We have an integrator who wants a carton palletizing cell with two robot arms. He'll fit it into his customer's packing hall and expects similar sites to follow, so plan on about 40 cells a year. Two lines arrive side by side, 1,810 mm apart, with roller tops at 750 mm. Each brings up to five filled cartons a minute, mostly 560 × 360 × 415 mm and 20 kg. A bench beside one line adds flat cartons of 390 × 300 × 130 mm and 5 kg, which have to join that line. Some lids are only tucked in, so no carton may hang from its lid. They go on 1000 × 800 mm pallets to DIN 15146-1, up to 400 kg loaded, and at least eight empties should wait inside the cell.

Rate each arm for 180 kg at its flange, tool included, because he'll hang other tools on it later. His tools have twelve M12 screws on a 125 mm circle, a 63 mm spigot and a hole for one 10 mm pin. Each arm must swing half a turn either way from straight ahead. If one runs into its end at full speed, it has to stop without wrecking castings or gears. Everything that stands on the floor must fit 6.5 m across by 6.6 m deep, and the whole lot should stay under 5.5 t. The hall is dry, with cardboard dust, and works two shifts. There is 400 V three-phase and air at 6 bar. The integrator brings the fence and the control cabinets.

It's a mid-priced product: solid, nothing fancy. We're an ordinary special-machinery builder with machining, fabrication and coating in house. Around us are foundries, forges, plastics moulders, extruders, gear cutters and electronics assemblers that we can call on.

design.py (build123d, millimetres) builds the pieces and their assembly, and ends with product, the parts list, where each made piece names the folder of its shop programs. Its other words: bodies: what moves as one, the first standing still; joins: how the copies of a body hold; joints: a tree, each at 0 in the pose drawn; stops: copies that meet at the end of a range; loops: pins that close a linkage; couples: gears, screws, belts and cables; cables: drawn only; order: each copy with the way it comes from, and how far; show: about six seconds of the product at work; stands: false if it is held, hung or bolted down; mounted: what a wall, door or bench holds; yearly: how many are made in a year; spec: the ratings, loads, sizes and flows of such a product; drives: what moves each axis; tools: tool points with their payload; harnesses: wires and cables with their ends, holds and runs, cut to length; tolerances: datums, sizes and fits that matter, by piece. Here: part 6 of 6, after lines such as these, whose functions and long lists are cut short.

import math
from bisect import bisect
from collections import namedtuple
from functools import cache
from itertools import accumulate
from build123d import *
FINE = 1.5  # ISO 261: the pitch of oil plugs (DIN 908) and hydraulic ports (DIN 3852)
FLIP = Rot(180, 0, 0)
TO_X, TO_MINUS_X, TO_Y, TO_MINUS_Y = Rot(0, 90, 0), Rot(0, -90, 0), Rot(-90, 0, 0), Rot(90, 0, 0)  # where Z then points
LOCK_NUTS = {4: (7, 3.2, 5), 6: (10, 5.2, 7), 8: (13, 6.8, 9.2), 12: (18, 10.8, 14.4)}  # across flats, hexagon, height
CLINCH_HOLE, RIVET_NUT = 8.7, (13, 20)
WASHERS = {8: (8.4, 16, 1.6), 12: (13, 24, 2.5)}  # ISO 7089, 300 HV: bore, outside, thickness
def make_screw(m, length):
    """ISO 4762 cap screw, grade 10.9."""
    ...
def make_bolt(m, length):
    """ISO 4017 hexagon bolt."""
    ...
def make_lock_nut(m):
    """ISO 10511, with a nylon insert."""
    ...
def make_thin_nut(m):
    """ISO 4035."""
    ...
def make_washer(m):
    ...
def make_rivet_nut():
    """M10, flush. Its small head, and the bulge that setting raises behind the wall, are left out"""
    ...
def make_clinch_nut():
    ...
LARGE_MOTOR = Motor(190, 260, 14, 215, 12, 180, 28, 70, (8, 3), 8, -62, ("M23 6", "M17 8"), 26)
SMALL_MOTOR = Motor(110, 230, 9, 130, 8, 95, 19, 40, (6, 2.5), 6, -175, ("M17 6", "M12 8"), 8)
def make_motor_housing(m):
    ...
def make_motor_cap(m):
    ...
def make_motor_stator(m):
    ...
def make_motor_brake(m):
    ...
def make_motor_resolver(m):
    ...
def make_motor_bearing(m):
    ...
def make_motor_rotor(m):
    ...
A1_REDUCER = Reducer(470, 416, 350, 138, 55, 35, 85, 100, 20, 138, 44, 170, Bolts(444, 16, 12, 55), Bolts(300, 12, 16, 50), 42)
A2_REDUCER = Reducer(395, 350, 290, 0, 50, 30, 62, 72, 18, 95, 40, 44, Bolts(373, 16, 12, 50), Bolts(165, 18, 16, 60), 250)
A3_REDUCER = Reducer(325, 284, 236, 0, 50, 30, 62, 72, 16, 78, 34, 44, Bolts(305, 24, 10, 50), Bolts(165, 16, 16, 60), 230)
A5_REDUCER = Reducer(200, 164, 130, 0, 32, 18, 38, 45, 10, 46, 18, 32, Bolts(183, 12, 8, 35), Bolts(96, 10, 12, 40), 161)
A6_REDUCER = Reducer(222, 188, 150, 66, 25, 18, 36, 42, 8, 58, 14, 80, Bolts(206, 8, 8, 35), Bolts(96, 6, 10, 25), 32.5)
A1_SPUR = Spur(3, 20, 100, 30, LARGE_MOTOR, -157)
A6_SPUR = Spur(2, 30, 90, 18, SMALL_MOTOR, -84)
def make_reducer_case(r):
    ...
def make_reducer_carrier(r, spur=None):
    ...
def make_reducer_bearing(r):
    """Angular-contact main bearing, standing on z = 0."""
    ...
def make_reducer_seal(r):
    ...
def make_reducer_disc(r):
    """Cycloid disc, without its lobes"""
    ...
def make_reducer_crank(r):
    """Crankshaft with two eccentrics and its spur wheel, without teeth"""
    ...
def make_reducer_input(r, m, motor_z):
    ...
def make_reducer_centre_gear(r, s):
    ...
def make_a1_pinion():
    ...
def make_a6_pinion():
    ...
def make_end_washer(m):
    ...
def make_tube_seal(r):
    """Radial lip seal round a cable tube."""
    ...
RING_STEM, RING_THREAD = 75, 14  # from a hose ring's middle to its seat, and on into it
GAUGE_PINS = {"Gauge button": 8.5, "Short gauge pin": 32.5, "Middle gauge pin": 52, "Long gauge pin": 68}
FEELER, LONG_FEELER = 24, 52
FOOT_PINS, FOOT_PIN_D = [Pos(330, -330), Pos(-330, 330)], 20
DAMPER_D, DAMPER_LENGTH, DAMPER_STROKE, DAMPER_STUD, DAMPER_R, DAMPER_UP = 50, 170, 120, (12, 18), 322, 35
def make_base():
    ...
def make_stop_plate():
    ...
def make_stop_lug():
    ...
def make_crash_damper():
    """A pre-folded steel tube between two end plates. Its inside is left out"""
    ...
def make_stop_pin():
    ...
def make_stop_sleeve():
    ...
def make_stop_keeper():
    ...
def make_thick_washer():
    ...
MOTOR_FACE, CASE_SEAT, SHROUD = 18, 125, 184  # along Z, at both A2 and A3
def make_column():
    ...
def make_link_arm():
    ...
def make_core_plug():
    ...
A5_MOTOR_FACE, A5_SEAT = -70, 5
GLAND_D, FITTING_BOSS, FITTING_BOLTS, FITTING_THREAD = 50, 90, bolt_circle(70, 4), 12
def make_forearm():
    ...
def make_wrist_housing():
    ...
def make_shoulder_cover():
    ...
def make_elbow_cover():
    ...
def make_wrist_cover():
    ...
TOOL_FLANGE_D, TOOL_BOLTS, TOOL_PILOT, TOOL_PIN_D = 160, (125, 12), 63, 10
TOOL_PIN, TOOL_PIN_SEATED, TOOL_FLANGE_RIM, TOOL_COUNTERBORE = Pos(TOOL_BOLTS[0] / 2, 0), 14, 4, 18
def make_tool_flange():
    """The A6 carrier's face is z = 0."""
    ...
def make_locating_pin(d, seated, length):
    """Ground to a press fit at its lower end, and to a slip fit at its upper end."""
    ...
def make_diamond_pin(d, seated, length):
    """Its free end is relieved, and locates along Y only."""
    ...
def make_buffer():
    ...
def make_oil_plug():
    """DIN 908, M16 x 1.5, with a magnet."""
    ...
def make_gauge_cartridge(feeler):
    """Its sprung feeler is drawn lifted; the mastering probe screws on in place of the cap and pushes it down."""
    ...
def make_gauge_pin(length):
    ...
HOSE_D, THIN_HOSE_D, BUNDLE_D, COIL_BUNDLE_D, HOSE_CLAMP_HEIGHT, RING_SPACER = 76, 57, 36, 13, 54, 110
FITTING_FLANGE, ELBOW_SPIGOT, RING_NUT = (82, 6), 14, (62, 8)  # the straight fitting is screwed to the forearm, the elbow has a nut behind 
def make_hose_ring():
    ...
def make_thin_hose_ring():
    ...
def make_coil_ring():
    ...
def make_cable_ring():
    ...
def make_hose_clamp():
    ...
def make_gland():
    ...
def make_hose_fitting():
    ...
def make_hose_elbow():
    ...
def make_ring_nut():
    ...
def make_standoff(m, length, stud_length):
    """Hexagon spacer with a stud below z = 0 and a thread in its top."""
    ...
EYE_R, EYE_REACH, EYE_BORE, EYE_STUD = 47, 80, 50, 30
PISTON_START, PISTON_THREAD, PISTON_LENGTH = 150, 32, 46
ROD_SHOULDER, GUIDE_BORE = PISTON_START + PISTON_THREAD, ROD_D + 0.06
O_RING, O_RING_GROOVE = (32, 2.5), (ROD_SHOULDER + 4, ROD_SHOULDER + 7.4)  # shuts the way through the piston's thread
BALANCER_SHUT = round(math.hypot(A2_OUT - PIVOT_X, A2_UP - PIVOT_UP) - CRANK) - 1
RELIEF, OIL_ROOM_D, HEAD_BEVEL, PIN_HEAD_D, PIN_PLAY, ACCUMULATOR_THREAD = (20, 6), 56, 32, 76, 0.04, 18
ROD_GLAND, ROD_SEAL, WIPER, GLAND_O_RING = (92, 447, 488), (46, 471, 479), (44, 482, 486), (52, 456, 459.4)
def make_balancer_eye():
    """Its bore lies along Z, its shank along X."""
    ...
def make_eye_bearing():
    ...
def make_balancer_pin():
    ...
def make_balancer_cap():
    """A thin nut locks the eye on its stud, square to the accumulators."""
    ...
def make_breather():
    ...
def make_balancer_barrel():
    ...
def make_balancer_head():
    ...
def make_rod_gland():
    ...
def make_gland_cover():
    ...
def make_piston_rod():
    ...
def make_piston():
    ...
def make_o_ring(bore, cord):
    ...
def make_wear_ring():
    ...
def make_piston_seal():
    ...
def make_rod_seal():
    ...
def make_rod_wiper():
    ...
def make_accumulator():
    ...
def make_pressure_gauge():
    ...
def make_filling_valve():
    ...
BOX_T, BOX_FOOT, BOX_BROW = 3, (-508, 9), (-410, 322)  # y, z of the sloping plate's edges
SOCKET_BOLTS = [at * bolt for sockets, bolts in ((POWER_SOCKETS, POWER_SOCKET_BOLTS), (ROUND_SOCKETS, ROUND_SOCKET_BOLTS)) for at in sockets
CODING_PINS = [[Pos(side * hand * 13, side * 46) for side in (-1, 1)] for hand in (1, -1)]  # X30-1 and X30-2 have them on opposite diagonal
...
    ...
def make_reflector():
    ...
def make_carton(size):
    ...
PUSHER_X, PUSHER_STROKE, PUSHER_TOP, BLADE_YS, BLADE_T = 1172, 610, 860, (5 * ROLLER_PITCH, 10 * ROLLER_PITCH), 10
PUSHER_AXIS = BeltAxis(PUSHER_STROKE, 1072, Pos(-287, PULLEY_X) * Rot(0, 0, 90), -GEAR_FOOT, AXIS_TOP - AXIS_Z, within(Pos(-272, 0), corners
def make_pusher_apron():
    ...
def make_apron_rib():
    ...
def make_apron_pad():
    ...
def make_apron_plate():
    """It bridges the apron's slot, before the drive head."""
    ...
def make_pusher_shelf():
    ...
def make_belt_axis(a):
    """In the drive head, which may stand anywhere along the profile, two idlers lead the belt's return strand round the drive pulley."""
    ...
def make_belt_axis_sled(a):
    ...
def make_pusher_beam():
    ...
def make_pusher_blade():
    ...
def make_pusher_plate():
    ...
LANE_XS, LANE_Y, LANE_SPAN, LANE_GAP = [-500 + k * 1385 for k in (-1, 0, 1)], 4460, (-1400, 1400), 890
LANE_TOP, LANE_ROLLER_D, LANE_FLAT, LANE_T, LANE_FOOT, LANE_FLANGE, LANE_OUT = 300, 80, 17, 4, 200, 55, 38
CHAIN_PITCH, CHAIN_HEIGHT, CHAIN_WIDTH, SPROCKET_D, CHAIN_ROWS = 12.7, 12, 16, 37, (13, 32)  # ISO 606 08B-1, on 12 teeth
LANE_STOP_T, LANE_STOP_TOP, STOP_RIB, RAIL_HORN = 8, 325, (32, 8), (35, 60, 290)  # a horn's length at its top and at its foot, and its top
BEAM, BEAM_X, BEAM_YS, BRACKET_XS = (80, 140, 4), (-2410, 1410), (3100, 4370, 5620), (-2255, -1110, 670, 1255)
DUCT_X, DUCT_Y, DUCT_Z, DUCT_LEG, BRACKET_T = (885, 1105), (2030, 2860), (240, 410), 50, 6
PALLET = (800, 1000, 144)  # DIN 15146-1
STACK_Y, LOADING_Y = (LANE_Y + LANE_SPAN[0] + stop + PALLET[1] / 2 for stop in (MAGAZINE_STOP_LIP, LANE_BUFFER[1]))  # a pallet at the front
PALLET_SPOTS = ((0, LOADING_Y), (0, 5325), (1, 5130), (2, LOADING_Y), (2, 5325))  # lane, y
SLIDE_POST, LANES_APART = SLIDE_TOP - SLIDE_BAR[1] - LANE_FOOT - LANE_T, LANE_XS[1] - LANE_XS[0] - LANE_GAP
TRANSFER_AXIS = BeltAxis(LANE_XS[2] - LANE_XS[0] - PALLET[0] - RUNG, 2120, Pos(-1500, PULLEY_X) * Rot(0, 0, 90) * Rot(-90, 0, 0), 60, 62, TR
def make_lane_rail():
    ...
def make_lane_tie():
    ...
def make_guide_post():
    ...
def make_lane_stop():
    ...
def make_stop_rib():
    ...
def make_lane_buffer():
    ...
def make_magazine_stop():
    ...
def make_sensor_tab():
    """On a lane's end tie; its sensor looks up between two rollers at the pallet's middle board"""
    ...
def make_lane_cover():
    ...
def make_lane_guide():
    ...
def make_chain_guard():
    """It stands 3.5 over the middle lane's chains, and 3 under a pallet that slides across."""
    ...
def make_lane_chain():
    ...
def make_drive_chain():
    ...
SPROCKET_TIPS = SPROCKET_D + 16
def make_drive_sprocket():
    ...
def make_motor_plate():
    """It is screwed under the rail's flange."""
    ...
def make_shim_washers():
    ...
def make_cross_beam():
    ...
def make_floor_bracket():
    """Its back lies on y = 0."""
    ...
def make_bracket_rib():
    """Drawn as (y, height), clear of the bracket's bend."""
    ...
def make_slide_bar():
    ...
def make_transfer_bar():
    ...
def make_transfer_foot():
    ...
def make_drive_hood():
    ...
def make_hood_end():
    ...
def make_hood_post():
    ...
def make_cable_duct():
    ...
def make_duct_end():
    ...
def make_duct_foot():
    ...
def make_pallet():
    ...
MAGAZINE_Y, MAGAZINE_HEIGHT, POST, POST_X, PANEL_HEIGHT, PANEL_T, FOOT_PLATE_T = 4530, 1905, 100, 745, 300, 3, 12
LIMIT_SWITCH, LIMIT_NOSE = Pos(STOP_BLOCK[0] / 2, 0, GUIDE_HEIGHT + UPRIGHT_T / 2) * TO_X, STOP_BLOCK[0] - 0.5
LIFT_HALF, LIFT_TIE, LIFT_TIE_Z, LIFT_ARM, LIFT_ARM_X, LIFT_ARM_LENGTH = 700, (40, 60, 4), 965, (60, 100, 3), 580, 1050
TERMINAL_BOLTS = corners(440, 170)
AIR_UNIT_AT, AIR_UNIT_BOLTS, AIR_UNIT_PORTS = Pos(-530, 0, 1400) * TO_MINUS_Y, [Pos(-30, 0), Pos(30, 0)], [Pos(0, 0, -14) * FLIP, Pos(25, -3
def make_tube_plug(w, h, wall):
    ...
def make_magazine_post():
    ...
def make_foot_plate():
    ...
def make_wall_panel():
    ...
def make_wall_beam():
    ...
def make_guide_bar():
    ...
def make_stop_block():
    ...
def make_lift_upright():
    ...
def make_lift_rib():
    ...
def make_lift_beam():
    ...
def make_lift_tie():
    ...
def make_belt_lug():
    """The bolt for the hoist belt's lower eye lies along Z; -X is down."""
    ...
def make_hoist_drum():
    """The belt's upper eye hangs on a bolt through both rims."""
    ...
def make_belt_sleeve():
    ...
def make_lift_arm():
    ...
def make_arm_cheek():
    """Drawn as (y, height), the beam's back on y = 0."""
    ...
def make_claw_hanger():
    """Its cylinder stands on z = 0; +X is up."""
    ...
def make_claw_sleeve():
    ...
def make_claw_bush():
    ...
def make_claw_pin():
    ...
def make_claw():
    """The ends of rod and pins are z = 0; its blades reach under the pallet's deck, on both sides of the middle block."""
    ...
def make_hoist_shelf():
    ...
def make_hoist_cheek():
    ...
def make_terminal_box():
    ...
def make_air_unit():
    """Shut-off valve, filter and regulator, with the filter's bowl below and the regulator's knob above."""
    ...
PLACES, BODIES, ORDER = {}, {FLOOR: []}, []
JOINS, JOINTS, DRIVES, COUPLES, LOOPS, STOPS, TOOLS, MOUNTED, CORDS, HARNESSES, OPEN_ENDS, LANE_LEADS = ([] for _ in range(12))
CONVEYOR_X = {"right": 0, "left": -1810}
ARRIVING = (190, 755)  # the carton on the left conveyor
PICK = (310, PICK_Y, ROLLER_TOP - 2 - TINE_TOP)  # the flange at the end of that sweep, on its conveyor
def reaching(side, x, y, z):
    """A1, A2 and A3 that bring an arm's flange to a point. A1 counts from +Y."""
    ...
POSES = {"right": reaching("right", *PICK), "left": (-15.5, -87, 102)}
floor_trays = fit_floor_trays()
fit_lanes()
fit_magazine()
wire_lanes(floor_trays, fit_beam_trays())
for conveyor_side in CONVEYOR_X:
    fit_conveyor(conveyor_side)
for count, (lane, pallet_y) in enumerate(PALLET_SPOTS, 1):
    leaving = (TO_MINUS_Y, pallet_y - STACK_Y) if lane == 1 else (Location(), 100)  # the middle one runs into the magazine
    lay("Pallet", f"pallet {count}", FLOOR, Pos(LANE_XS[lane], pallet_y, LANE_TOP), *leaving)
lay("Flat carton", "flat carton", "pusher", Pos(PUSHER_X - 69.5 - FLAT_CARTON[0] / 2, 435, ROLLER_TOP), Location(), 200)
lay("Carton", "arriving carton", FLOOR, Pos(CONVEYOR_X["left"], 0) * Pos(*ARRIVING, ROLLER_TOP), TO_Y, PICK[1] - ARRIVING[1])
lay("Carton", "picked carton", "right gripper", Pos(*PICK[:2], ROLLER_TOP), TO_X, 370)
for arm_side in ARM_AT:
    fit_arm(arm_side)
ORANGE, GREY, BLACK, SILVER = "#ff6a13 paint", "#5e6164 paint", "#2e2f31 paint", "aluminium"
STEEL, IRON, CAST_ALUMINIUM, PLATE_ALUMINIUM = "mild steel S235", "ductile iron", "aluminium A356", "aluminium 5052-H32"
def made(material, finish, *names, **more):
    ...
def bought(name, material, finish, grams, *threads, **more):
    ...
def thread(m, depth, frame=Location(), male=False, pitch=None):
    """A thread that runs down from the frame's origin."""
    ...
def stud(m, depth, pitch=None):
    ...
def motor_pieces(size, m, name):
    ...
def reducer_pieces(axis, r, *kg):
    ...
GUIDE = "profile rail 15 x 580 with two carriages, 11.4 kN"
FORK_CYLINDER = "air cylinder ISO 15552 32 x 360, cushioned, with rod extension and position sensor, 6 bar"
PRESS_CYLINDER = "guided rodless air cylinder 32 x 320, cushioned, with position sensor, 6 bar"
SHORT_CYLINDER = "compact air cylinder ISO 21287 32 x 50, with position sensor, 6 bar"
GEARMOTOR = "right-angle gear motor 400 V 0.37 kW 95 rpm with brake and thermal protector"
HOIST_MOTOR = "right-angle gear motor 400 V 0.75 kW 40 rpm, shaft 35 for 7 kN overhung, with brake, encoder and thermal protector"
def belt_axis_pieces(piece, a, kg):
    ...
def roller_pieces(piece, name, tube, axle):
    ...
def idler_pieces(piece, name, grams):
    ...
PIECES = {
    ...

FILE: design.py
    **made("alloy steel 42CrMo4", "chrome", "Piston rod",
           threads=[thread(24, EYE_STUD, Pos(0, 0, z), True) for z in (ROD_SHOULDER, BALANCER_SHUT - EYE_REACH + EYE_STUD)]),
    **made("steel C45", "steel", "Piston", threads=[thread(24, PISTON_THREAD, Pos(0, 0, ROD_SHOULDER))]),
    **made("FR4", "green plastic", "Resolver board"),
    **made(STEEL, "#85888b paint", "Connector plate"),
    **made(STEEL, "zinc steel", "Box bracket", "Box roof", "Box floor", "Claw"),
    **made("foam", "black rubber", "Box gasket"),
    **made(STEEL, GREY, "Pedestal floor", "Pedestal wall", "Pedestal rim", "Pedestal top"),
    **made("aluminium 6061-T6", SILVER, "Gripper adapter", "Tine bar", "Press yoke", "Drive pulley"),
    **made(PLATE_ALUMINIUM, SILVER, "Gripper deck", "Gripper cheek", "Back plate", "Press arm", "Press tray", "Press plate", "Fork leg", "Fork back", "Fork cap", "Cap lip"),
    **made("alloy steel 42CrMo4", "nickel", "Tine"),
    **made("steel C45", "zinc steel", "Hoist drum"),
    **made(STEEL, "zinc steel", "Slide bar", "Stop block"),
    **made("galvanised steel DX51D", "zinc steel", "Cable tray"),
    **made("foam", "light grey plastic", "Press pad"),
    **made("stainless steel 304", "stainless steel", "Long guide rod", "Short guide rod", "Pusher plate"),
    **made(STEEL, GREY, "Leg", "Rung", "Side rung", "Top bar", "Side top bar", "Gusset", "Brace", "Brace lug", "Drive rail", "Conveyor rail", "Side rail", "Rail cover", "Cover end",
           "Gap strip", "Shelf bearer", "Edge strip", "End stop", "Side stop", "Drive cradle", "Pusher apron", "Apron rib", "Apron pad", "Apron plate", "Pusher shelf", "Pusher beam", "Pusher blade"),
    **made(STEEL, GREY, "Cross beam", "Lane rail", "Lane tie", "Guide post", "Lane stop", "Stop rib", "Magazine stop", "Sensor tab"),
    **made(STEEL, GREY, "Lane cover", "Lane guide", "Motor plate", "Drive hood", "Hood end", "Hood post", "Cable duct", "Duct end", "Duct foot"),
    **made(STEEL, GREY, "Magazine post", "Foot plate", "Wall panel", "Wall beam", "Guide bar", "Hoist shelf", "Hoist cheek"),
    **made(STEEL, GREY, "Lift beam", "Lift upright", "Lift rib", "Lift tie", "Belt lug", "Claw hanger", "Claw sleeve"),
    **made(STEEL, "#a4a6a8 paint", "Lift arm", "Arm cheek", "Floor bracket", "Bracket rib", "Chain guard"),
    **made(STEEL, GREY, "Axle keeper", "Transfer bar", "Transfer foot"),
    **motor_pieces("Large", LARGE_MOTOR, "AC servo motor 400 V 5.5 kW, 26 N m at 18 A, 80 N m peak, 87 V per 1000 rpm, 4500 rpm, with 24 V brake, resolver, shaft seal and spigot O-ring"),
    **motor_pieces("Small", SMALL_MOTOR, "AC servo motor 400 V 2 kW, 8 N m at 6 A, 24 N m peak, 80 V per 1000 rpm, 5000 rpm, with 24 V brake, resolver, shaft seal and spigot O-ring"),
    **reducer_pieces("A1", A1_REDUCER, 26, 56, 5, 9, 1.8, 10, 0.4),
    **reducer_pieces("A2", A2_REDUCER, 17, 40, 3.5, 8, 2.2, 1.1, 0.3),
    **reducer_pieces("A3", A3_REDUCER, 11.5, 28, 1.8, 4.5, 1.3, 1.1, 0.2),
    **reducer_pieces("A5", A5_REDUCER, 3.5, 5.4, 0.4, 0.9, 0.2, 0.4, 0.05),
    **reducer_pieces("A6", A6_REDUCER, 3.7, 5.8, 0.4, 0.7, 0.08, 2.8, 0.06),
    **{name: {"bought": name.replace("Screw", "ISO4762")} for name in PLACES if name.startswith("Screw M")},
    **{f"Lock nut M{m}": {"bought": f"ISO10511 M{m}"} for m in LOCK_NUTS},
    **{f"Washer M{m}": {"bought": f"ISO7089 M{m}"} for m in WASHERS},
    "Dowel": {"bought": "ISO2338 8x20"},
    "Clinch nut": {"bought": "CLINCH M6"},
    "Rivet nut": bought("blind rivet nut M10, knurled, with small flush head", "steel", "zinc steel", 10, thread(10, RIVET_NUT[1])),
    "Piston O-ring": {"bought": "ORING 32x2.5", "material": "rubber NBR"},
    "Gland O-ring": {"bought": "ORING 52x2.5", "material": "rubber NBR"},
    "Thin nut M24": {"bought": "ISO4035 M24"},
    "Bolt M24x55": {"bought": "ISO4017 M24x55"},
    "Set screw": bought("set screw M6, cup point", "steel", "blackened steel", 2, stud(6, 11.5)),
    "Foot pin": bought("hardened locating pin 20 x 50", "steel", "ground steel", 120),
    "Foot diamond pin": bought("hardened diamond locating pin 20 x 50", "steel", "ground steel", 105),
    "Tool pin": bought("hardened locating pin 10 x 24", "steel", "ground steel", 15),
    "Tool diamond pin": bought("hardened diamond locating pin 10 x 24", "steel", "ground steel", 13),
    "Pedestal anchor": bought("chemical floor anchor M16 x 190 with nut", "steel", "zinc steel", 130),
    "Post anchor": bought("chemical floor anchor M16 x 175 with nut", "steel", "zinc steel", 120),
    "Bracket anchor": bought("chemical floor anchor M16 x 165 with nut", "steel", "zinc steel", 110),
    "Foot anchor": bought("chemical floor anchor M12 x 130 with nut", "steel", "zinc steel", 45),
    "Tray anchor": bought("wedge anchor M6 x 50 with nut", "steel", "zinc steel", 6),
    "Tie bridge": bought("weld-on cable tie bridge 40 x 12", STEEL, GREY, 18),
    "A1 tube seal": bought("radial shaft seal 138 x 152 x 8", "rubber FKM", "black rubber", 30),
    "A6 tube seal": bought("radial shaft seal 66 x 80 x 8", "rubber FKM", "black rubber", 15),
    "Rod seal": bought("hydraulic rod seal 36 x 46 x 7, 400 bar", "rubber NBR", "black rubber", 6),
    "Rod wiper": bought("hydraulic rod wiper 36 x 44 x 4", "rubber NBR", "black rubber", 3),
    "Wear ring": bought("bronze-filled PTFE guide tape 15 x 1.5, cut for bore 70", "PTFE", "bronze", 14, flexible=True),
    "Breather": bought("sintered breather M5", "brass", "bronze", 3, stud(5, 5)),
    "Stop sleeve": bought("polyurethane buffer sleeve 60 x 39 x 40", "TPU", "black rubber", 76),
    "Crash damper": bought("crash damper 50 x 170 with M12 stud: one-shot steel crush-tube shock absorber, 6000 J, 50 kN over 120 mm", "steel", "blackened steel", 520, stud(*DAMPER_STUD)),
    "Thick washer": bought("shaft end washer 60 x 8", "steel", "zinc steel", 165),
    "Piston seal": bought("hydraulic piston seal 70 x 60 x 6, 400 bar", "rubber NBR", "black rubber", 8),
    "Eye bearing": bought("drawn-cup needle bearing 40 x 50 x 44, sealed", "bearing steel", "ground steel", 180),
    "Accumulator": bought("diaphragm accumulator 0.75 l, nitrogen, 250 bar, M18x1.5 with captive seal", "steel", BLACK, 3800, stud(ACCUMULATOR_THREAD, 15, FINE)),
    "Pressure gauge": bought("pressure gauge 40, 250 bar, M12x1.5 with captive seal", "steel", BLACK, 110, stud(12, 10, FINE)),
    "Filling valve": bought("filling check valve 400 bar, M12x1.5 with captive seal", "steel", "blackened steel", 40, stud(12, 10, FINE)),
    "Buffer": bought("stop buffer 40 x 25 with M10 stud", "TPU", "black rubber", 50, stud(10, 15)),
    "Lane buffer": bought("rubber buffer 50 x 30, 55 Shore A, 450 N/mm, with short M10 stud", "rubber NBR", "black rubber", 85, stud(10, LANE_STOP_T)),
    "Oil plug": bought("magnetic oil plug M16x1.5 with seal", "steel", ORANGE, 28, stud(16, 12, FINE)),
    "Gauge cartridge": bought("mastering gauge cartridge M10 with cap, feeler 24", "steel", ORANGE, 33, stud(10, 12)),
    "Long gauge cartridge": bought("mastering gauge cartridge M10 with cap, feeler 52", "steel", ORANGE, 44, stud(10, 12)),
    **{name: bought(f"hardened rest pin 11 x {length} with M6 stud", "steel", "ground steel", 0.75 * length + 1, stud(6, 6)) for name, length in GAUGE_PINS.items()},
    "Hose ring": bought("hinged conduit holder 76 on M12 stem", "PA6", "black plastic", 210, stud(12, RING_THREAD)),
    "Thin hose ring": bought("hinged conduit holder 57 on M12 stem", "PA6", "black plastic", 150, stud(12, RING_THREAD)),
    "Coil ring": bought("hinged cable holder 13 on M8 stem", "PA6", "black plastic", 30, stud(8, RING_THREAD - 4)),
    "Hose fitting": bought("split conduit fitting 49 with four-hole flange", "PA6", "black plastic", 105),
    "Hose elbow": bought("split conduit elbow 49, 45 degrees, M50x1.5", "PA6", "black plastic", 140, stud(GLAND_D, ELBOW_SPIGOT, FINE)),
    "Ring nut": bought("conduit ring nut M50x1.5", "brass", "nickel", 66, thread(GLAND_D, RING_NUT[1], Pos(0, 0, RING_NUT[1]), pitch=FINE)),
    "Core plug": bought("cup core plug DIN 443, 50 x 10", "steel", ORANGE, 36),
    "Cable ring": bought("hinged cable holder 36 on M8 steel stem", "PA6", "black plastic", 50, stud(8, RING_THREAD - 4)),
    "Hose clamp": bought("split conduit clamp 76", "PA6", "black plastic", 300),
    "Gland": bought("split cable grommet 50 / 36 with strain relief", "rubber NBR", "black rubber", 55),
    "Ring spacer": bought("hexagon standoff M12 x 110", "steel", "blackened steel", 293, stud(12, 15), thread(12, 24, Pos(0, 0, RING_SPACER))),
    "Cover post": bought("hexagon standoff M6 x 115", "steel", "zinc steel", 80, stud(6, COVER_STUD), thread(6, 12, Pos(0, 0, COVER_POST))),
    "Slide post": bought("hexagon standoff M6 x 82", "steel", "zinc steel", 57, stud(6, COVER_STUD), thread(6, 12, Pos(0, 0, SLIDE_POST))),
    "Board standoff": bought("round standoff M3 x 10", "brass", "brass", 2, stud(3, BOX_T), thread(3, 7, Pos(0, 0, BOARD_STANDOFF))),
    "Earth stud": bought("earth weld stud M8 with nut", "steel", "copper", 12),
    **{name: bought(f"heavy-duty bulkhead socket 24B, 32 contacts, 500 V 25 A, with guide pins and bushes in coding {k}", "aluminium", "#47494c paint", 420)
       for k, name in enumerate(("Power socket", "Wrist socket"), 1)},
    "Data socket": bought("flange socket M23, 6 contacts", "zinc", "#47494c paint", 70),
    "Air inlet": bought("flange air coupling for 8 mm hose", "brass", "#47494c paint", 90),
    "Guide rail": bought(GUIDE, "bearing steel", "ground steel", 840),
    "Guide carriage": bought(GUIDE, "bearing steel", "ground steel", 180, *(thread(4, 6, at * Pos(0, 0, GUIDE_HEIGHT)) for at in CARRIAGE_BOLTS)),
    "Carriage shim": bought("laminated peel shim 40 x 34 x 1, for a size 15 carriage", "stainless steel 304", "stainless steel", 10),
    "Fork cylinder": bought(FORK_CYLINDER, "aluminium", SILVER, 1000, *(thread(6, 16, foot * at) for foot in CYLINDER_FEET for at in FOOT_SCREWS)),
    "Fork cylinder rod": bought(FORK_CYLINDER, "steel", "chrome", 560, thread(8, 16, Pos(FORK_ROD_END, 0) * TO_X)),
    "Cylinder foot": bought("foot bracket ISO 15552 MS1, bore 32", "steel", "zinc steel", 70),
    "Press cylinder": bought(PRESS_CYLINDER, "aluminium", SILVER, 2100),
    "Press slider": bought(PRESS_CYLINDER, "aluminium", SILVER, 450, *(thread(6, 11, at * Pos(0, 0, SLIDER_TOP)) for at in SLIDER_BOLTS)),
    "Short cylinder": bought(SHORT_CYLINDER, "aluminium", SILVER, 260, *(thread(6, 14, at * FLIP) for at in SHORT_CYLINDER_BOLTS)),
    "Short cylinder rod": bought(SHORT_CYLINDER, "steel", "chrome", 90, thread(8, 16, Pos(0, 0, -SHORT_ROD_OUT) * FLIP)),
    **{f"{name} valves": bought(f"IO-Link valve terminal 24 V 2 W, three sensor inputs, two bistable 5/2 valves {valves}", "aluminium", "#47494c paint", 900, *(thread(8, 16, at) for at in VALVE_BOLTS))
       for name, valves in (("Gripper", "with check valves, one on a regulator set to 2.5 bar"), ("Claw", "with check valves"))},
    "Claw pin": bought("hardened shaft 20 h6 x 140, one end tapped M10", "hardened shaft steel", "ground steel", 330, thread(10, 20, FLIP)),
    "Claw bush": bought("PTFE-lined steel bush 20 x 23 x 25", "steel", "bronze", 19),
    "Belt sleeve": bought("spacer sleeve 18 x 12.5 x 36", "steel", "zinc steel", 37),
    "Gearmotor": bought(GEARMOTOR, "aluminium", BLACK, 11000),
    "Gearmotor shaft": bought(GEARMOTOR, "steel", "ground steel", 2000),
    "Hoist motor": bought(HOIST_MOTOR, "aluminium", BLACK, 15000),
    "Hoist motor shaft": bought(HOIST_MOTOR, "steel", "ground steel", 3200, thread(12, 28, Pos(0, 0, HOIST_REACH))),

    **belt_axis_pieces("Belt axis", PUSHER_AXIS, 11),
    **belt_axis_pieces("Transfer axis", TRANSFER_AXIS, 21),
    **roller_pieces("Carton roller", "conveyor roller 50 x 1.5 x 500 on ball bearings", 950, 450),
    **roller_pieces("Side roller", "conveyor roller 50 x 1.5 x 660 on ball bearings, with two belt grooves", 1250, 600),
    **roller_pieces("Motor roller", "motor roller 50 x 660, 24 V 35 W, 0.4 m/s, with gears, driver and two belt grooves", 1400, 1500),
    **roller_pieces("Pallet roller", "pallet roller 80 x 3 x 890 on 6204 bearings, with two sprockets 08B-1, 12 teeth", 5700, 2200),
    **idler_pieces("Pressure pulley", "ball-bearing idler 40 on M8 stud", 160),
    **idler_pieces("Return pulley", "ball-bearing idler 60 on M8 stud", 340),
    **idler_pieces("Snub pulley", "ball-bearing idler 60 on short M8 stud", 340),
    "Round belt": bought("round belt 5, stretched 8%", "TPU", "black rubber", 6),
    "Drive belt": bought("flat drive belt 22 x 3, joined in place", "rubber NBR", "black rubber", 450),
    "Lane chain": bought("roller chain 08B-1, 38 links with connecting link", "steel", "blackened steel", 335),
    "Drive chain": bought("roller chain 08B-1, 52 links with connecting link", "steel", "blackened steel", 455),
    "Shim washers": bought("stack of seven shim washers 9 x 24 x 1", "steel", "zinc steel", 21),
    "Drive sprocket": bought("sprocket 08B-1, 12 teeth, bore 25 with keyway", "steel", "blackened steel", 400, thread(6, 11.5, PULLEY_SET_SCREW)),
    **{f"{name} plug": bought(f"ribbed tube end plug {size}", "PA6", "#5e6164 plastic", grams)
       for name, size, grams in (("Beam", "140 x 80", 50), ("Post", "100 x 100", 45), ("Arm", "100 x 60", 30), ("Tie", "60 x 40", 13), ("Bar", "40 x 40", 9), ("Brace", "25 x 25", 4))},
    "Leg insert": bought("threaded tube insert 50 x 50 x 2, M16", "steel", "blackened steel", 620, thread(16, 41, Pos(0, 0, 35))),
    "Levelling foot": bought("levelling foot M16, base 80 with anchor lug", "steel", "zinc steel", 800, thread(16, LEG_FOOT, Pos(0, 0, LEG_FOOT + 45), True)),
    "Guide holder": bought("guide rail bracket with clip for a 12 mm rod", "steel", "zinc steel", 400),
    "Light barrier": bought("retro-reflective photoelectric sensor 24 V on its bracket, M12 socket", "steel", GREY, 350),
    "Reflector": bought("reflector 40 x 50 on its bracket", "steel", GREY, 260),
    "Guide strip": bought("clip-on wear strip 14 x 25 for a 3 mm edge", "acetal (POM)", "white plastic", 950),
    "Proximity sensor": bought("diffuse photoelectric sensor 24 V, M12x1, range 100, with lock nut and lead", "brass", "nickel", 30, stud(SENSOR_THREAD[0], SENSOR_NOSE, SENSOR_THREAD[1])),
    "Limit switch": bought("flush inductive sensor 24 V, M12x1, range 6, with lock nut and lead", "brass", "nickel", 45, stud(SENSOR_THREAD[0], LIMIT_NOSE, SENSOR_THREAD[1])),
    "Air unit": bought("air service unit for 8 mm hose: shut-off valve, filter, regulator and gauge", "aluminium", "#47494c paint", 600, *(thread(8, 14, at * FLIP) for at in AIR_UNIT_BOLTS)),
    "Terminal box": bought("terminal box 540 x 385 x 120, IP65, with terminals, glands, an M17 and an M12 socket", "steel", GREY, 8000, *(thread(8, 14, at * FLIP) for at in TERMINAL_BOLTS)),
    "Pallet": bought("four-way pallet 1000 x 800", "pine", "pine", 19000, prop=True),
    "Carton": bought("filled carton 560 x 360 x 415", "card", "white paint", 20000, prop=True),
    "Flat carton": bought("filled carton 390 x 300 x 130", "card", "#b9b9b9 paint", 5000, prop=True),
}


def moved(side, x, y, z, turn=0):
    """The joints' values that bring an arm's flange to a point, level and turned so far from the conveyor's line."""
    a1, a2, a3 = (round(new - old, 2) for new, old in zip(reaching(side, x, y, z), POSES[side]))
    return {f"{side} A1": a1, f"{side} A2": a2, f"{side} A3": a3, f"{side} A5": round(-a2 - a3, 2), f"{side} A6": turn - a1}


LEFT_ASTRIDE, LEFT_PICK = ((CONVEYOR_X["left"] + x, PICK_Y) for x in (255, ARRIVING[0] + 0.5))
DROP = (LANE_XS[2], LOADING_Y + 200, LANE_TOP + PALLET[2] + TINE + 4 - TINE_TOP)
ON_CARTON = TRAY_FLOOR - PRESS_PLATE_T - PAD_T - TINE_TOP - CARTON[2]


def conveyed(distance):
    return {"arriving carton": distance, "left conveyor": round(math.degrees(2 * distance / PULLEY_D))}


def pallet_fed(distance):
    return {"pallet 3": distance, "middle lane": round(math.degrees(2 * distance / LANE_ROLLER_D))}


SHOW = [
    {"move": {"right fork": FORK_OPEN["right"], "right hold-down": ON_CARTON, "left claw": SHORT_STROKE, "right claw": SHORT_STROKE, "hoist": 130, **conveyed(360)}, "seconds": 0.9},
    {"move": {**moved("right", *PICK[:2], PICK[2] + 90), **conveyed(560), "hoist": 240, "transfer": 190}, "seconds": 0.5},
    {"move": {**moved("right", 520, 3000, 1900, 20), **moved("left", -1900, 3000, 2250, 90), **conveyed(1150), "hoist": 260, "transfer": 780, **pallet_fed(200)}, "seconds": 1.5},
    {"move": {**moved("right", *DROP[:2], 1800, 90), **moved("left", *LEFT_ASTRIDE, 2100, 180), **conveyed(PICK[1] - ARRIVING[1]), "transfer": 1200, **pallet_fed(790)}, "seconds": 1.5},
    {"move": {**moved("right", *DROP[:2], 1450, 90), **moved("left", *LEFT_ASTRIDE, 1770, 180), "pusher": 230, **pallet_fed(1020)}, "seconds": 0.6},
    {"move": {**moved("right", *DROP[:2], 1300, 90), **moved("left", *LEFT_ASTRIDE, PICK[2], 180), "pusher": 420, **pallet_fed(1210)}, "seconds": 0.5},
    {"move": {**moved("right", *DROP, 90), **moved("left", *LEFT_PICK, PICK[2], 180), "pusher": PUSHER_STROKE, **pallet_fed(1400)}, "seconds": 0.5},
    {"move": {"right fork": 0, "left fork": FORK_OPEN["left"], **pallet_fed(PALLET_SPOTS[2][1] - STACK_Y)}, "seconds": 0.7},
    {"move": {"right hold-down": 0, "left hold-down": ON_CARTON}, "seconds": 0.3},
]


def copies(piece, part):
    return [at * part for at in PLACES[piece]]


if __name__ == "__main__":
    assembly = Compound(children=[
        *copies("Cross beam", make_cross_beam()),  # Cross beam
        *copies("Floor bracket", make_floor_bracket()),  # Floor bracket
        *copies("Bracket anchor", make_anchor(16, BRACKET_T)),  # Bracket anchor
        *copies("Lane rail", make_lane_rail()),  # Lane rail
        *copies("Motor plate", make_motor_plate()),  # Motor plate
        *copies("Hood post", make_hood_post()),  # Hood post
        *copies("Gearmotor", make_gearmotor()),  # Gearmotor
        *copies("Gearmotor shaft", make_gearmotor_shaft()),  # Gearmotor shaft
        *copies("Drive sprocket", make_drive_sprocket()),  # Drive sprocket
        *copies("Set screw", make_set_screw()),  # Set screw
        *copies("Pallet roller", make_roller(LANE_ROLLER_D, 3, LANE_GAP, LANE_FLAT, CHAIN_ROWS, SPROCKET_D, CHAIN_WIDTH, SPROCKET_TIPS)),  # Pallet roller
        *copies("Lane chain", make_lane_chain()),  # Lane chain
        *copies("Cover post", make_standoff(6, COVER_POST, COVER_STUD)),  # Cover post
        *copies("Lock nut M6", make_lock_nut(6)),  # Lock nut M6
        *copies("Lane cover", make_lane_cover()),  # Lane cover
        *copies("Drive hood", make_drive_hood()),  # Drive hood
        *copies("Hood end", make_hood_end()),  # Hood end
        *copies("Cable duct", make_cable_duct()),  # Cable duct
        *copies("Cable tray", make_cable_tray()),  # Cable tray
        *copies("Tray anchor", make_anchor(6, CABLE_TRAY_T)),  # Tray anchor
        *copies("Tie bridge", make_tie_bridge()),  # Tie bridge
        *copies("Duct end", make_duct_end()),  # Duct end
        *copies("Duct foot", make_duct_foot()),  # Duct foot
        *copies("Magazine post", make_magazine_post()),  # Magazine post
        *copies("Wall panel", make_wall_panel()),  # Wall panel
        *copies("Foot plate", make_foot_plate()),  # Foot plate
        *copies("Guide bar", make_guide_bar()),  # Guide bar
        *copies("Wall beam", make_wall_beam()),  # Wall beam
        *copies("Hoist shelf", make_hoist_shelf()),  # Hoist shelf
        *copies("Hoist cheek", make_hoist_cheek()),  # Hoist cheek
        *copies("Post anchor", make_anchor(16, FOOT_PLATE_T)),  # Post anchor
        *copies("Guide carriage", make_guide_carriage()),  # Guide carriage
        *copies("Guide rail", make_guide_rail()),  # Guide rail
        *copies("Lift beam", make_lift_beam()),  # Lift beam
        *copies("Lift upright", make_lift_upright()),  # Lift upright
        *copies("Lift tie", make_lift_tie()),  # Lift tie
        *copies("Belt lug", make_belt_lug()),  # Belt lug
        *copies("Lift rib", make_lift_rib()),  # Lift rib
        *copies("Lift arm", make_lift_arm()),  # Lift arm
        *copies("Arm cheek", make_arm_cheek()),  # Arm cheek
        *copies("Claw hanger", make_claw_hanger()),  # Claw hanger
        *copies("Claw sleeve", make_claw_sleeve()),  # Claw sleeve
        *copies("Belt sleeve", make_belt_sleeve()),  # Belt sleeve
        *copies("Lock nut M12", make_lock_nut(12)),  # Lock nut M12
        *copies("Claw valves", make_valve_terminal()),  # Claw valves
        *copies("Claw bush", make_claw_bush()),  # Claw bush
        *copies("Short cylinder", make_short_cylinder()),  # Short cylinder
        *copies("Short cylinder rod", make_short_cylinder_rod()),  # Short cylinder rod
        *copies("Claw", make_claw()),  # Claw
        *copies("Claw pin", make_claw_pin()),  # Claw pin
        *copies("Hoist motor", make_gearmotor(HOIST_SHOULDER, encoder=True)),  # Hoist motor
        *copies("Hoist motor shaft", make_hoist_motor_shaft()),  # Hoist motor shaft
        *copies("Hoist drum", make_hoist_drum()),  # Hoist drum
        *copies("Terminal box", make_terminal_box()),  # Terminal box
        *copies("Beam plug", make_tube_plug(*BEAM)),  # Beam plug
        *copies("Post plug", make_tube_plug(POST, POST, 4)),  # Post plug
        *copies("Tie plug", make_tube_plug(*LIFT_TIE)),  # Tie plug
        *copies("Arm plug", make_tube_plug(*LIFT_ARM)),  # Arm plug
        *copies("Top bar", make_top_bar()),  # Top bar
        *copies("Leg", make_leg()),  # Leg
        *copies("Rung", make_rung()),  # Rung
        *copies("Side top bar", make_side_top_bar()),  # Side top bar
        *copies("Side rung", make_side_rung()),  # Side rung
        *copies("Gusset", make_gusset()),  # Gusset
        *copies("Pusher apron", make_pusher_apron()),  # Pusher apron
        *copies("Apron rib", make_apron_rib()),  # Apron rib
        *copies("Pusher shelf", make_pusher_shelf()),  # Pusher shelf
        *copies("Leg insert", make_leg_insert()),  # Leg insert
        *copies("Levelling foot", make_levelling_foot()),  # Levelling foot
        *copies("Foot anchor", make_anchor(12, FOOT_LUG_T)),  # Foot anchor
        *copies("Belt axis", make_belt_axis(PUSHER_AXIS)),  # Belt axis
        *copies("Belt axis sled", make_belt_axis_sled(PUSHER_AXIS)),  # Belt axis sled
        *copies("Belt axis motor", make_gearmotor(encoder=True)),  # Belt axis motor
        *copies("Belt axis shaft", make_gearmotor_shaft()),  # Belt axis shaft
        *copies("Pusher beam", make_pusher_beam()),  # Pusher beam
        *copies("Pusher blade", make_pusher_blade()),  # Pusher blade
        *copies("Side rail", make_side_rail()),  # Side rail
        *copies("Side stop", make_side_stop()),  # Side stop
        *copies("Side roller", make_roller(ROLLER_D, 1.5, SIDE_BED[1] - SIDE_BED[0], AXLE_FLAT, CORD_ROWS, CORD_ROOT, CORD_D)),  # Side roller
        *copies("Gap strip", make_gap_strip()),  # Gap strip
        *copies("Edge strip", make_edge_strip()),  # Edge strip
        *copies("Pusher plate", make_pusher_plate()),  # Pusher plate
        *copies("Conveyor rail", make_conveyor_rail()),  # Conveyor rail
        *copies("Brace lug", make_brace_lug()),  # Brace lug
        *copies("Brace", make_brace()),  # Brace
        *copies("Brace plug", make_tube_plug(BRACE_SIZE, BRACE_SIZE, TUBE_T)),  # Brace plug
        *copies("End stop", make_end_stop()),  # End stop
        *copies("Drive cradle", make_drive_cradle()),  # Drive cradle
        *copies("Lock nut M8", make_lock_nut(8)),  # Lock nut M8
        *copies("Drive pulley", make_drive_pulley()),  # Drive pulley
        *copies("Pressure pulley", make_idler(IDLER_D)),  # Pressure pulley
        *copies("Return pulley", make_idler(RETURN_D)),  # Return pulley
        *copies("Snub pulley", make_idler(RETURN_D)),  # Snub pulley
        *copies("Drive belt", make_drive_belt()),  # Drive belt
        *copies("Carton roller", make_roller(ROLLER_D, 1.5, BED[1] - BED[0], AXLE_FLAT)),  # Carton roller
        *copies("Guide holder", make_guide_holder()),  # Guide holder
        *copies("Short guide rod", make_short_guide_rod()),  # Short guide rod
        *copies("Rail cover", make_rail_cover()),  # Rail cover
        *copies("Cover end", make_cover_end()),  # Cover end
        *copies("Light barrier", make_light_barrier()),  # Light barrier
        *copies("Long guide rod", make_long_guide_rod()),  # Long guide rod
        *copies("Pallet", make_pallet()),  # Pallet
        *copies("Flat carton", make_carton(FLAT_CARTON)),  # Flat carton
        *copies("Carton", make_carton(CARTON)),  # Carton
        *copies("Pedestal floor", make_pedestal_floor()),  # Pedestal floor
        *copies("Pedestal wall", make_pedestal_wall()),  # Pedestal wall
        *copies("Pedestal rim", make_pedestal_rim()),  # Pedestal rim
        *copies("Pedestal top", make_pedestal_top()),  # Pedestal top
        *copies("Pedestal anchor", make_anchor(16, PEDESTAL_FLOOR_T)),  # Pedestal anchor
        *copies("Foot pin", make_locating_pin(FOOT_PIN_D, PEDESTAL_TOP_T, 50)),  # Foot pin
        *copies("Column", make_column()),  # Column
        *copies("A1 reducer case", make_reducer_case(A1_REDUCER)),  # A1 reducer case
        *copies("A1 reducer seal", make_reducer_seal(A1_REDUCER)),  # A1 reducer seal
        *copies("A1 reducer main bearing", make_reducer_bearing(A1_REDUCER)),  # A1 reducer main bearing
        *copies("A1 reducer crankshaft", make_reducer_crank(A1_REDUCER)),  # A1 reducer crankshaft
        *copies("A1 reducer carrier", make_reducer_carrier(A1_REDUCER, A1_SPUR)),  # A1 reducer carrier
        *copies("A1 reducer disc", make_reducer_disc(A1_REDUCER)),  # A1 reducer disc
        *copies("A1 reducer input gear", make_reducer_centre_gear(A1_REDUCER, A1_SPUR)),  # A1 reducer input gear
        *copies("A1 tube seal", make_tube_seal(A1_REDUCER)),  # A1 tube seal
        *copies("Base", make_base()),  # Base
        *copies("A2 reducer case", make_reducer_case(A2_REDUCER)),  # A2 reducer case
        *copies("A2 reducer seal", make_reducer_seal(A2_REDUCER)),  # A2 reducer seal
        *copies("A2 reducer main bearing", make_reducer_bearing(A2_REDUCER)),  # A2 reducer main bearing
        *copies("A2 reducer crankshaft", make_reducer_crank(A2_REDUCER)),  # A2 reducer crankshaft
        *copies("A2 reducer carrier", make_reducer_carrier(A2_REDUCER)),  # A2 reducer carrier
        *copies("A2 reducer disc", make_reducer_disc(A2_REDUCER)),  # A2 reducer disc
        *copies("A2 reducer input gear", make_reducer_input(A2_REDUCER, LARGE_MOTOR, MOTOR_FACE - CASE_SEAT)),  # A2 reducer input gear
        *copies("Link arm", make_link_arm()),  # Link arm
        *copies("Forearm", make_forearm()),  # Forearm
        *copies("A3 reducer case", make_reducer_case(A3_REDUCER)),  # A3 reducer case
        *copies("A3 reducer seal", make_reducer_seal(A3_REDUCER)),  # A3 reducer seal
        *copies("A3 reducer main bearing", make_reducer_bearing(A3_REDUCER)),  # A3 reducer main bearing
        *copies("A3 reducer crankshaft", make_reducer_crank(A3_REDUCER)),  # A3 reducer crankshaft
        *copies("A3 reducer carrier", make_reducer_carrier(A3_REDUCER)),  # A3 reducer carrier
        *copies("A3 reducer disc", make_reducer_disc(A3_REDUCER)),  # A3 reducer disc
        *copies("A3 reducer input gear", make_reducer_input(A3_REDUCER, LARGE_MOTOR, MOTOR_FACE - CASE_SEAT)),  # A3 reducer input gear
        *copies("Wrist housing", make_wrist_housing()),  # Wrist housing
        *copies("A5 reducer case", make_reducer_case(A5_REDUCER)),  # A5 reducer case
        *copies("A5 reducer seal", make_reducer_seal(A5_REDUCER)),  # A5 reducer seal
        *copies("A5 reducer main bearing", make_reducer_bearing(A5_REDUCER)),  # A5 reducer main bearing
        *copies("A5 reducer crankshaft", make_reducer_crank(A5_REDUCER)),  # A5 reducer crankshaft
        *copies("A5 reducer carrier", make_reducer_carrier(A5_REDUCER)),  # A5 reducer carrier
        *copies("A5 reducer disc", make_reducer_disc(A5_REDUCER)),  # A5 reducer disc
        *copies("A5 reducer input gear", make_reducer_input(A5_REDUCER, SMALL_MOTOR, A5_MOTOR_FACE - A5_SEAT)),  # A5 reducer input gear
        *copies("A6 reducer case", make_reducer_case(A6_REDUCER)),  # A6 reducer case
        *copies("A6 reducer seal", make_reducer_seal(A6_REDUCER)),  # A6 reducer seal
        *copies("A6 reducer main bearing", make_reducer_bearing(A6_REDUCER)),  # A6 reducer main bearing
        *copies("A6 reducer crankshaft", make_reducer_crank(A6_REDUCER)),  # A6 reducer crankshaft
        *copies("A6 reducer carrier", make_reducer_carrier(A6_REDUCER, A6_SPUR)),  # A6 reducer carrier
        *copies("A6 reducer disc", make_reducer_disc(A6_REDUCER)),  # A6 reducer disc
        *copies("A6 reducer input gear", make_reducer_centre_gear(A6_REDUCER, A6_SPUR)),  # A6 reducer input gear
        *copies("A6 tube seal", make_tube_seal(A6_REDUCER)),  # A6 tube seal
        *copies("Tool flange", make_tool_flange()),  # Tool flange
        *copies("Tool pin", make_locating_pin(TOOL_PIN_D, TOOL_PIN_SEATED, 24)),  # Tool pin
        *copies("Large motor housing", make_motor_housing(LARGE_MOTOR)),  # Large motor housing
        *copies("Large motor stator", make_motor_stator(LARGE_MOTOR)),  # Large motor stator
        *copies("Large motor brake", make_motor_brake(LARGE_MOTOR)),  # Large motor brake
        *copies("Large motor resolver", make_motor_resolver(LARGE_MOTOR)),  # Large motor resolver
        *copies("Large motor cap", make_motor_cap(LARGE_MOTOR)),  # Large motor cap
        *copies("Large motor bearing", make_motor_bearing(LARGE_MOTOR)),  # Large motor bearing
        *copies("Large motor rotor", make_motor_rotor(LARGE_MOTOR)),  # Large motor rotor
        *copies("A1 pinion", make_a1_pinion()),  # A1 pinion
        *copies("Large motor end washer", make_end_washer(LARGE_MOTOR)),  # Large motor end washer
        *copies("Small motor housing", make_motor_housing(SMALL_MOTOR)),  # Small motor housing
        *copies("Small motor stator", make_motor_stator(SMALL_MOTOR)),  # Small motor stator
        *copies("Small motor brake", make_motor_brake(SMALL_MOTOR)),  # Small motor brake
        *copies("Small motor resolver", make_motor_resolver(SMALL_MOTOR)),  # Small motor resolver
        *copies("Small motor cap", make_motor_cap(SMALL_MOTOR)),  # Small motor cap
        *copies("Small motor bearing", make_motor_bearing(SMALL_MOTOR)),  # Small motor bearing
        *copies("Small motor rotor", make_motor_rotor(SMALL_MOTOR)),  # Small motor rotor
        *copies("A6 pinion", make_a6_pinion()),  # A6 pinion
        *copies("Small motor end washer", make_end_washer(SMALL_MOTOR)),  # Small motor end washer
        *copies("Balancer head", make_balancer_head()),  # Balancer head
        *copies("Balancer barrel", make_balancer_barrel()),  # Balancer barrel
        *copies("Rod seal", make_rod_seal()),  # Rod seal
        *copies("Piston rod", make_piston_rod()),  # Piston rod
        *copies("Piston O-ring", make_o_ring(*O_RING)),  # Piston O-ring
        *copies("Piston", make_piston()),  # Piston
        *copies("Piston seal", make_piston_seal()),  # Piston seal
        *copies("Balancer cap", make_balancer_cap()),  # Balancer cap
        *copies("Balancer eye", make_balancer_eye()),  # Balancer eye
        *copies("Eye bearing", make_eye_bearing()),  # Eye bearing
        *copies("Accumulator", make_accumulator()),  # Accumulator
        *copies("Filling valve", make_filling_valve()),  # Filling valve
        *copies("Pressure gauge", make_pressure_gauge()),  # Pressure gauge
        *copies("Balancer pin", make_balancer_pin()),  # Balancer pin
        *copies("Buffer", make_buffer()),  # Buffer
        *copies("Oil plug", make_oil_plug()),  # Oil plug
        *copies("Gauge cartridge", make_gauge_cartridge(FEELER)),  # Gauge cartridge
        *copies("Shoulder cover", make_shoulder_cover()),  # Shoulder cover
        *copies("Elbow cover", make_elbow_cover()),  # Elbow cover
        *copies("Wrist cover", make_wrist_cover()),  # Wrist cover
        *copies("Ring spacer", make_standoff(12, RING_SPACER, 15)),  # Ring spacer
        *copies("Hose ring", make_hose_ring()),  # Hose ring
        *copies("Thin hose ring", make_thin_hose_ring()),  # Thin hose ring
        *copies("Cable ring", make_cable_ring()),  # Cable ring
        *copies("Hose clamp", make_hose_clamp()),  # Hose clamp
        *copies("Hose elbow", make_hose_elbow()),  # Hose elbow
        *copies("Hose fitting", make_hose_fitting()),  # Hose fitting
        *copies("Ring nut", make_ring_nut()),  # Ring nut
        *copies("Core plug", make_core_plug()),  # Core plug
        *copies("Gripper deck", make_gripper_deck()),  # Gripper deck
        *copies("Gripper cheek", make_gripper_cheek()),  # Gripper cheek
        *copies("Back plate", make_back_plate()),  # Back plate
        *copies("Press tray", make_press_tray()),  # Press tray
        *copies("Gripper adapter", make_gripper_adapter()),  # Gripper adapter
        *copies("Coil ring", make_coil_ring()),  # Coil ring
        *copies("Gripper valves", make_valve_terminal()),  # Gripper valves

        *copies("Fork cylinder", make_fork_cylinder()),  # Fork cylinder
        *copies("Fork cylinder rod", make_fork_cylinder_rod()),  # Fork cylinder rod
        *copies("Press plate", make_press_plate()),  # Press plate
        *copies("Press pad", make_press_pad()),  # Press pad
        *copies("Fork back", make_fork_back()),  # Fork back
        *copies("Fork leg", make_fork_leg()),  # Fork leg
        *copies("Fork cap", make_fork_cap()),  # Fork cap
        *copies("Tine bar", make_tine_bar()),  # Tine bar
        *copies("Dowel", make_dowel()),  # Dowel
        *copies("Cap lip", make_cap_lip()),  # Cap lip
        *copies("Tine", make_tine()),  # Tine
        *copies("Box bracket", make_box_bracket()),  # Box bracket
        *copies("Earth stud", make_earth_stud()),  # Earth stud
        *copies("Gland", make_gland()),  # Gland
        *copies("Clinch nut", make_clinch_nut()),  # Clinch nut
        *copies("Board standoff", make_board_standoff()),  # Board standoff
        *copies("Resolver board", make_resolver_board()),  # Resolver board
        *copies("Connector plate", make_connector_plate()),  # Connector plate
        *copies("Power socket", make_power_socket(*CODING_PINS)),  # Power socket
        *copies("Wrist socket", make_power_socket(*CODING_PINS[::-1])),  # Wrist socket
        *copies("Data socket", make_data_socket()),  # Data socket
        *copies("Air inlet", make_air_inlet()),  # Air inlet
        *copies("Lock nut M4", make_lock_nut(4)),  # Lock nut M4
        *copies("Bolt M24x55", make_bolt(24, 55)),  # Bolt M24x55
        *copies("Gland O-ring", make_o_ring(GLAND_O_RING[0], O_RING[1])),  # Gland O-ring
        *copies("Rod gland", make_rod_gland()),  # Rod gland
        *copies("Rod wiper", make_rod_wiper()),  # Rod wiper
        *copies("Wear ring", make_wear_ring()),  # Wear ring
        *copies("Breather", make_breather()),  # Breather
        *copies("Thin nut M24", make_thin_nut(24)),  # Thin nut M24
        *copies("Stop plate", make_stop_plate()),  # Stop plate
        *copies("Stop lug", make_stop_lug()),  # Stop lug
        *copies("Crash damper", make_crash_damper()),  # Crash damper
        *copies("Stop pin", make_stop_pin()),  # Stop pin
        *copies("Stop sleeve", make_stop_sleeve()),  # Stop sleeve
        *copies("Stop keeper", make_stop_keeper()),  # Stop keeper
        *copies("Thick washer", make_thick_washer()),  # Thick washer
        *copies("Box roof", make_box_roof()),  # Box roof
        *copies("Box floor", make_box_floor()),  # Box floor
        *copies("Box gasket", make_box_gasket()),  # Box gasket
        *copies("Foot diamond pin", make_diamond_pin(FOOT_PIN_D, PEDESTAL_TOP_T, 50)),  # Foot diamond pin
        *copies("Long gauge cartridge", make_gauge_cartridge(LONG_FEELER)),  # Long gauge cartridge
        *copies("Gauge button", make_gauge_pin(GAUGE_PINS["Gauge button"])),  # Gauge button
        *copies("Short gauge pin", make_gauge_pin(GAUGE_PINS["Short gauge pin"])),  # Short gauge pin
        *copies("Middle gauge pin", make_gauge_pin(GAUGE_PINS["Middle gauge pin"])),  # Middle gauge pin
        *copies("Long gauge pin", make_gauge_pin(GAUGE_PINS["Long gauge pin"])),  # Long gauge pin
        *copies("Press arm", make_press_arm()),  # Press arm
        *copies("Press yoke", make_press_yoke()),  # Press yoke
        *copies("Press cylinder", make_press_cylinder()),  # Press cylinder
        *copies("Press slider", make_press_slider()),  # Press slider
        *copies("Cylinder foot", make_cylinder_foot()),  # Cylinder foot
        *copies("Carriage shim", make_carriage_shim()),  # Carriage shim
        *copies("Drive rail", make_drive_rail()),  # Drive rail
        *copies("Axle keeper", make_axle_keeper()),  # Axle keeper
        *copies("Round belt", make_round_belt()),  # Round belt
        *copies("Shelf bearer", make_shelf_bearer()),  # Shelf bearer
        *copies("Reflector", make_reflector()),  # Reflector
        *copies("Lane stop", make_lane_stop()),  # Lane stop
        *copies("Stop rib", make_stop_rib()),  # Stop rib
        *copies("Lane buffer", make_lane_buffer()),  # Lane buffer
        *copies("Magazine stop", make_magazine_stop()),  # Magazine stop
        *copies("Lane tie", make_lane_tie()),  # Lane tie
        *copies("Guide post", make_guide_post()),  # Guide post
        *copies("Sensor tab", make_sensor_tab()),  # Sensor tab
        *copies("Lane guide", make_lane_guide()),  # Lane guide
        *copies("Chain guard", make_chain_guard()),  # Chain guard
        *copies("Drive chain", make_drive_chain()),  # Drive chain
        *copies("Shim washers", make_shim_washers()),  # Shim washers
        *copies("Slide bar", make_slide_bar()),  # Slide bar
        *copies("Transfer bar", make_transfer_bar()),  # Transfer bar
        *copies("Transfer foot", make_transfer_foot()),  # Transfer foot
        *copies("Stop block", make_stop_block()),  # Stop block
        *copies("Air unit", make_air_unit()),  # Air unit
        *copies("Tool diamond pin", make_diamond_pin(TOOL_PIN_D, TOOL_PIN_SEATED, 24)),  # Tool diamond pin
        *copies("Proximity sensor", make_barrel_sensor(SENSOR_NOSE)),  # Proximity sensor
        *copies("Limit switch", make_barrel_sensor(LIMIT_NOSE)),  # Limit switch
        *copies("Carton roller axle", make_roller_axle(BED[1] - BED[0], AXLE_FLAT)),  # Carton roller axle
        *copies("Motor roller", make_roller(ROLLER_D, 1.5, SIDE_BED[1] - SIDE_BED[0], AXLE_FLAT, CORD_ROWS, CORD_ROOT, CORD_D)),  # Motor roller
        *copies("Side roller axle", make_roller_axle(SIDE_BED[1] - SIDE_BED[0], AXLE_FLAT)),  # Side roller axle
        *copies("Motor roller axle", make_roller_axle(SIDE_BED[1] - SIDE_BED[0], AXLE_FLAT, motor=220)),  # Motor roller axle
        *copies("Pallet roller axle", make_roller_axle(LANE_GAP, LANE_FLAT)),  # Pallet roller axle
        *copies("Pressure pulley stud", make_idler_stud()),  # Pressure pulley stud
        *copies("Return pulley stud", make_idler_stud()),  # Return pulley stud
        *copies("Snub pulley stud", make_idler_stud(CRADLE_T)),  # Snub pulley stud
        *copies("Slide post", make_standoff(6, SLIDE_POST, COVER_STUD)),  # Slide post
        *copies("Bar plug", make_tube_plug(RUNG, RUNG, RAIL_T)),  # Bar plug
        *copies("Transfer axis", make_belt_axis(TRANSFER_AXIS)),  # Transfer axis
        *copies("Transfer axis sled", make_belt_axis_sled(TRANSFER_AXIS)),  # Transfer axis sled
        *copies("Transfer axis motor", make_gearmotor(encoder=True)),  # Transfer axis motor
        *copies("Transfer axis shaft", make_gearmotor_shaft()),  # Transfer axis shaft
        *copies("Washer M8", make_washer(8)),  # Washer M8
        *copies("Washer M12", make_washer(12)),  # Washer M12
        *copies("Guide strip", make_guide_strip()),  # Guide strip
        *copies("Bracket rib", make_bracket_rib()),  # Bracket rib
        *copies("Apron pad", make_apron_pad()),  # Apron pad
        *copies("Apron plate", make_apron_plate()),  # Apron plate
        *copies("Gland cover", make_gland_cover()),  # Gland cover
        *copies("Rivet nut", make_rivet_nut()),  # Rivet nut
        *copies("Screw M3x8", make_screw(3, 8)),  # Screw M3x8
        *copies("Screw M4x14", make_screw(4, 14)),  # Screw M4x14
        *copies("Screw M4x16", make_screw(4, 16)),  # Screw M4x16
        *copies("Screw M5x10", make_screw(5, 10)),  # Screw M5x10
        *copies("Screw M5x16", make_screw(5, 16)),  # Screw M5x16
        *copies("Screw M5x20", make_screw(5, 20)),  # Screw M5x20
        *copies("Screw M6x12", make_screw(6, 12)),  # Screw M6x12
        *copies("Screw M6x14", make_screw(6, 14)),  # Screw M6x14
        *copies("Screw M6x16", make_screw(6, 16)),  # Screw M6x16
        *copies("Screw M6x20", make_screw(6, 20)),  # Screw M6x20
        *copies("Screw M6x25", make_screw(6, 25)),  # Screw M6x25
        *copies("Screw M6x30", make_screw(6, 30)),  # Screw M6x30
        *copies("Screw M6x60", make_screw(6, 60)),  # Screw M6x60
        *copies("Screw M8x12", make_screw(8, 12)),  # Screw M8x12
        *copies("Screw M8x16", make_screw(8, 16)),  # Screw M8x16
        *copies("Screw M8x20", make_screw(8, 20)),  # Screw M8x20
        *copies("Screw M8x25", make_screw(8, 25)),  # Screw M8x25
        *copies("Screw M8x30", make_screw(8, 30)),  # Screw M8x30
        *copies("Screw M8x35", make_screw(8, 35)),  # Screw M8x35
        *copies("Screw M8x40", make_screw(8, 40)),  # Screw M8x40
        *copies("Screw M8x70", make_screw(8, 70)),  # Screw M8x70
        *copies("Screw M8x75", make_screw(8, 75)),  # Screw M8x75
        *copies("Screw M10x20", make_screw(10, 20)),  # Screw M10x20
        *copies("Screw M10x25", make_screw(10, 25)),  # Screw M10x25
        *copies("Screw M10x50", make_screw(10, 50)),  # Screw M10x50
        *copies("Screw M10x60", make_screw(10, 60)),  # Screw M10x60
        *copies("Screw M10x140", make_screw(10, 140)),  # Screw M10x140
        *copies("Screw M12x30", make_screw(12, 30)),  # Screw M12x30
        *copies("Screw M12x40", make_screw(12, 40)),  # Screw M12x40
        *copies("Screw M12x50", make_screw(12, 50)),  # Screw M12x50
        *copies("Screw M12x55", make_screw(12, 55)),  # Screw M12x55
        *copies("Screw M12x65", make_screw(12, 65)),  # Screw M12x65
        *copies("Screw M16x50", make_screw(16, 50)),  # Screw M16x50
        *copies("Screw M16x60", make_screw(16, 60)),  # Screw M16x60
        *copies("Screw M20x50", make_screw(20, 50)),  # Screw M20x50
        *copies("Screw M20x70", make_screw(20, 70)),  # Screw M20x70
    ])

product = {
    "name": "Two-robot carton palletizing cell",
    "yearly": 40,
    "pieces": PIECES,
    "bodies": BODIES,
    "joins": JOINS,
    "joints": JOINTS,
    "stops": STOPS,
    "loops": LOOPS,
    "couples": COUPLES,
    "drives": DRIVES,
    "tools": TOOLS,
    # The cabinets, and the fence that guards arms, belts and chains, stand round the cell and are left out
    # Each rail has its own breaker, and each motor cable its earth core:
    #   3 x 400 V, 25 A an arm: five servo drives, through X30-1 to A1, A2, A3 (18 A, 56 A peak; 388 V at full speed) and X30-2 to A5, A6 (6 A, 18 A peak; 374 V)
    #   24 V, 5 A an arm: brake outputs, on two cores of each motor cable
    #   24 V, 0.5 A an arm: through X31 to the resolver board, which reads resolvers and winding sensors on J1 to J6 and answers by RS-485
    #   3 x 400 V, 16 A: an inverter with a brake output for each gearmotor, through its supply cable (the hoist's through the terminal box)
    #   24 V, 4 A: IO-Link to the valve terminals (through X30-2 and the terminal box), which read the cylinders' and the grippers' sensors;
    #     supply and inputs of light barriers, pick and pallet sensors, limit switches, and the encoders of hoist, pusher and transfer
    #   24 V, 6 A: the three motor rollers, each with a run output and a fault input
    #   Air, 6 bar: through the arms' air inlets and the magazine's air unit to the valve terminals
    # The stop buttons and guard switches cut the torque of all drives on two channels, and drop the brakes.
    "cables": CORDS,
    "harnesses": HARNESSES,
    "order": ORDER,
    "show": SHOW,
    "stands": False,
    "mounted": MOUNTED,
    "tolerances": {"together": [["Fork leg", "Tine bar"]]},
    # Two arms of 1093 kg; an estimate for the rest: pedestals 700, grippers 110, conveyors 480, lanes 850, magazine 230, pallets and cartons 160
    "spec": {"grams": 4716000, "volts": 400, "mates": [["Tool flange-1", "PCD 125"]]},
}
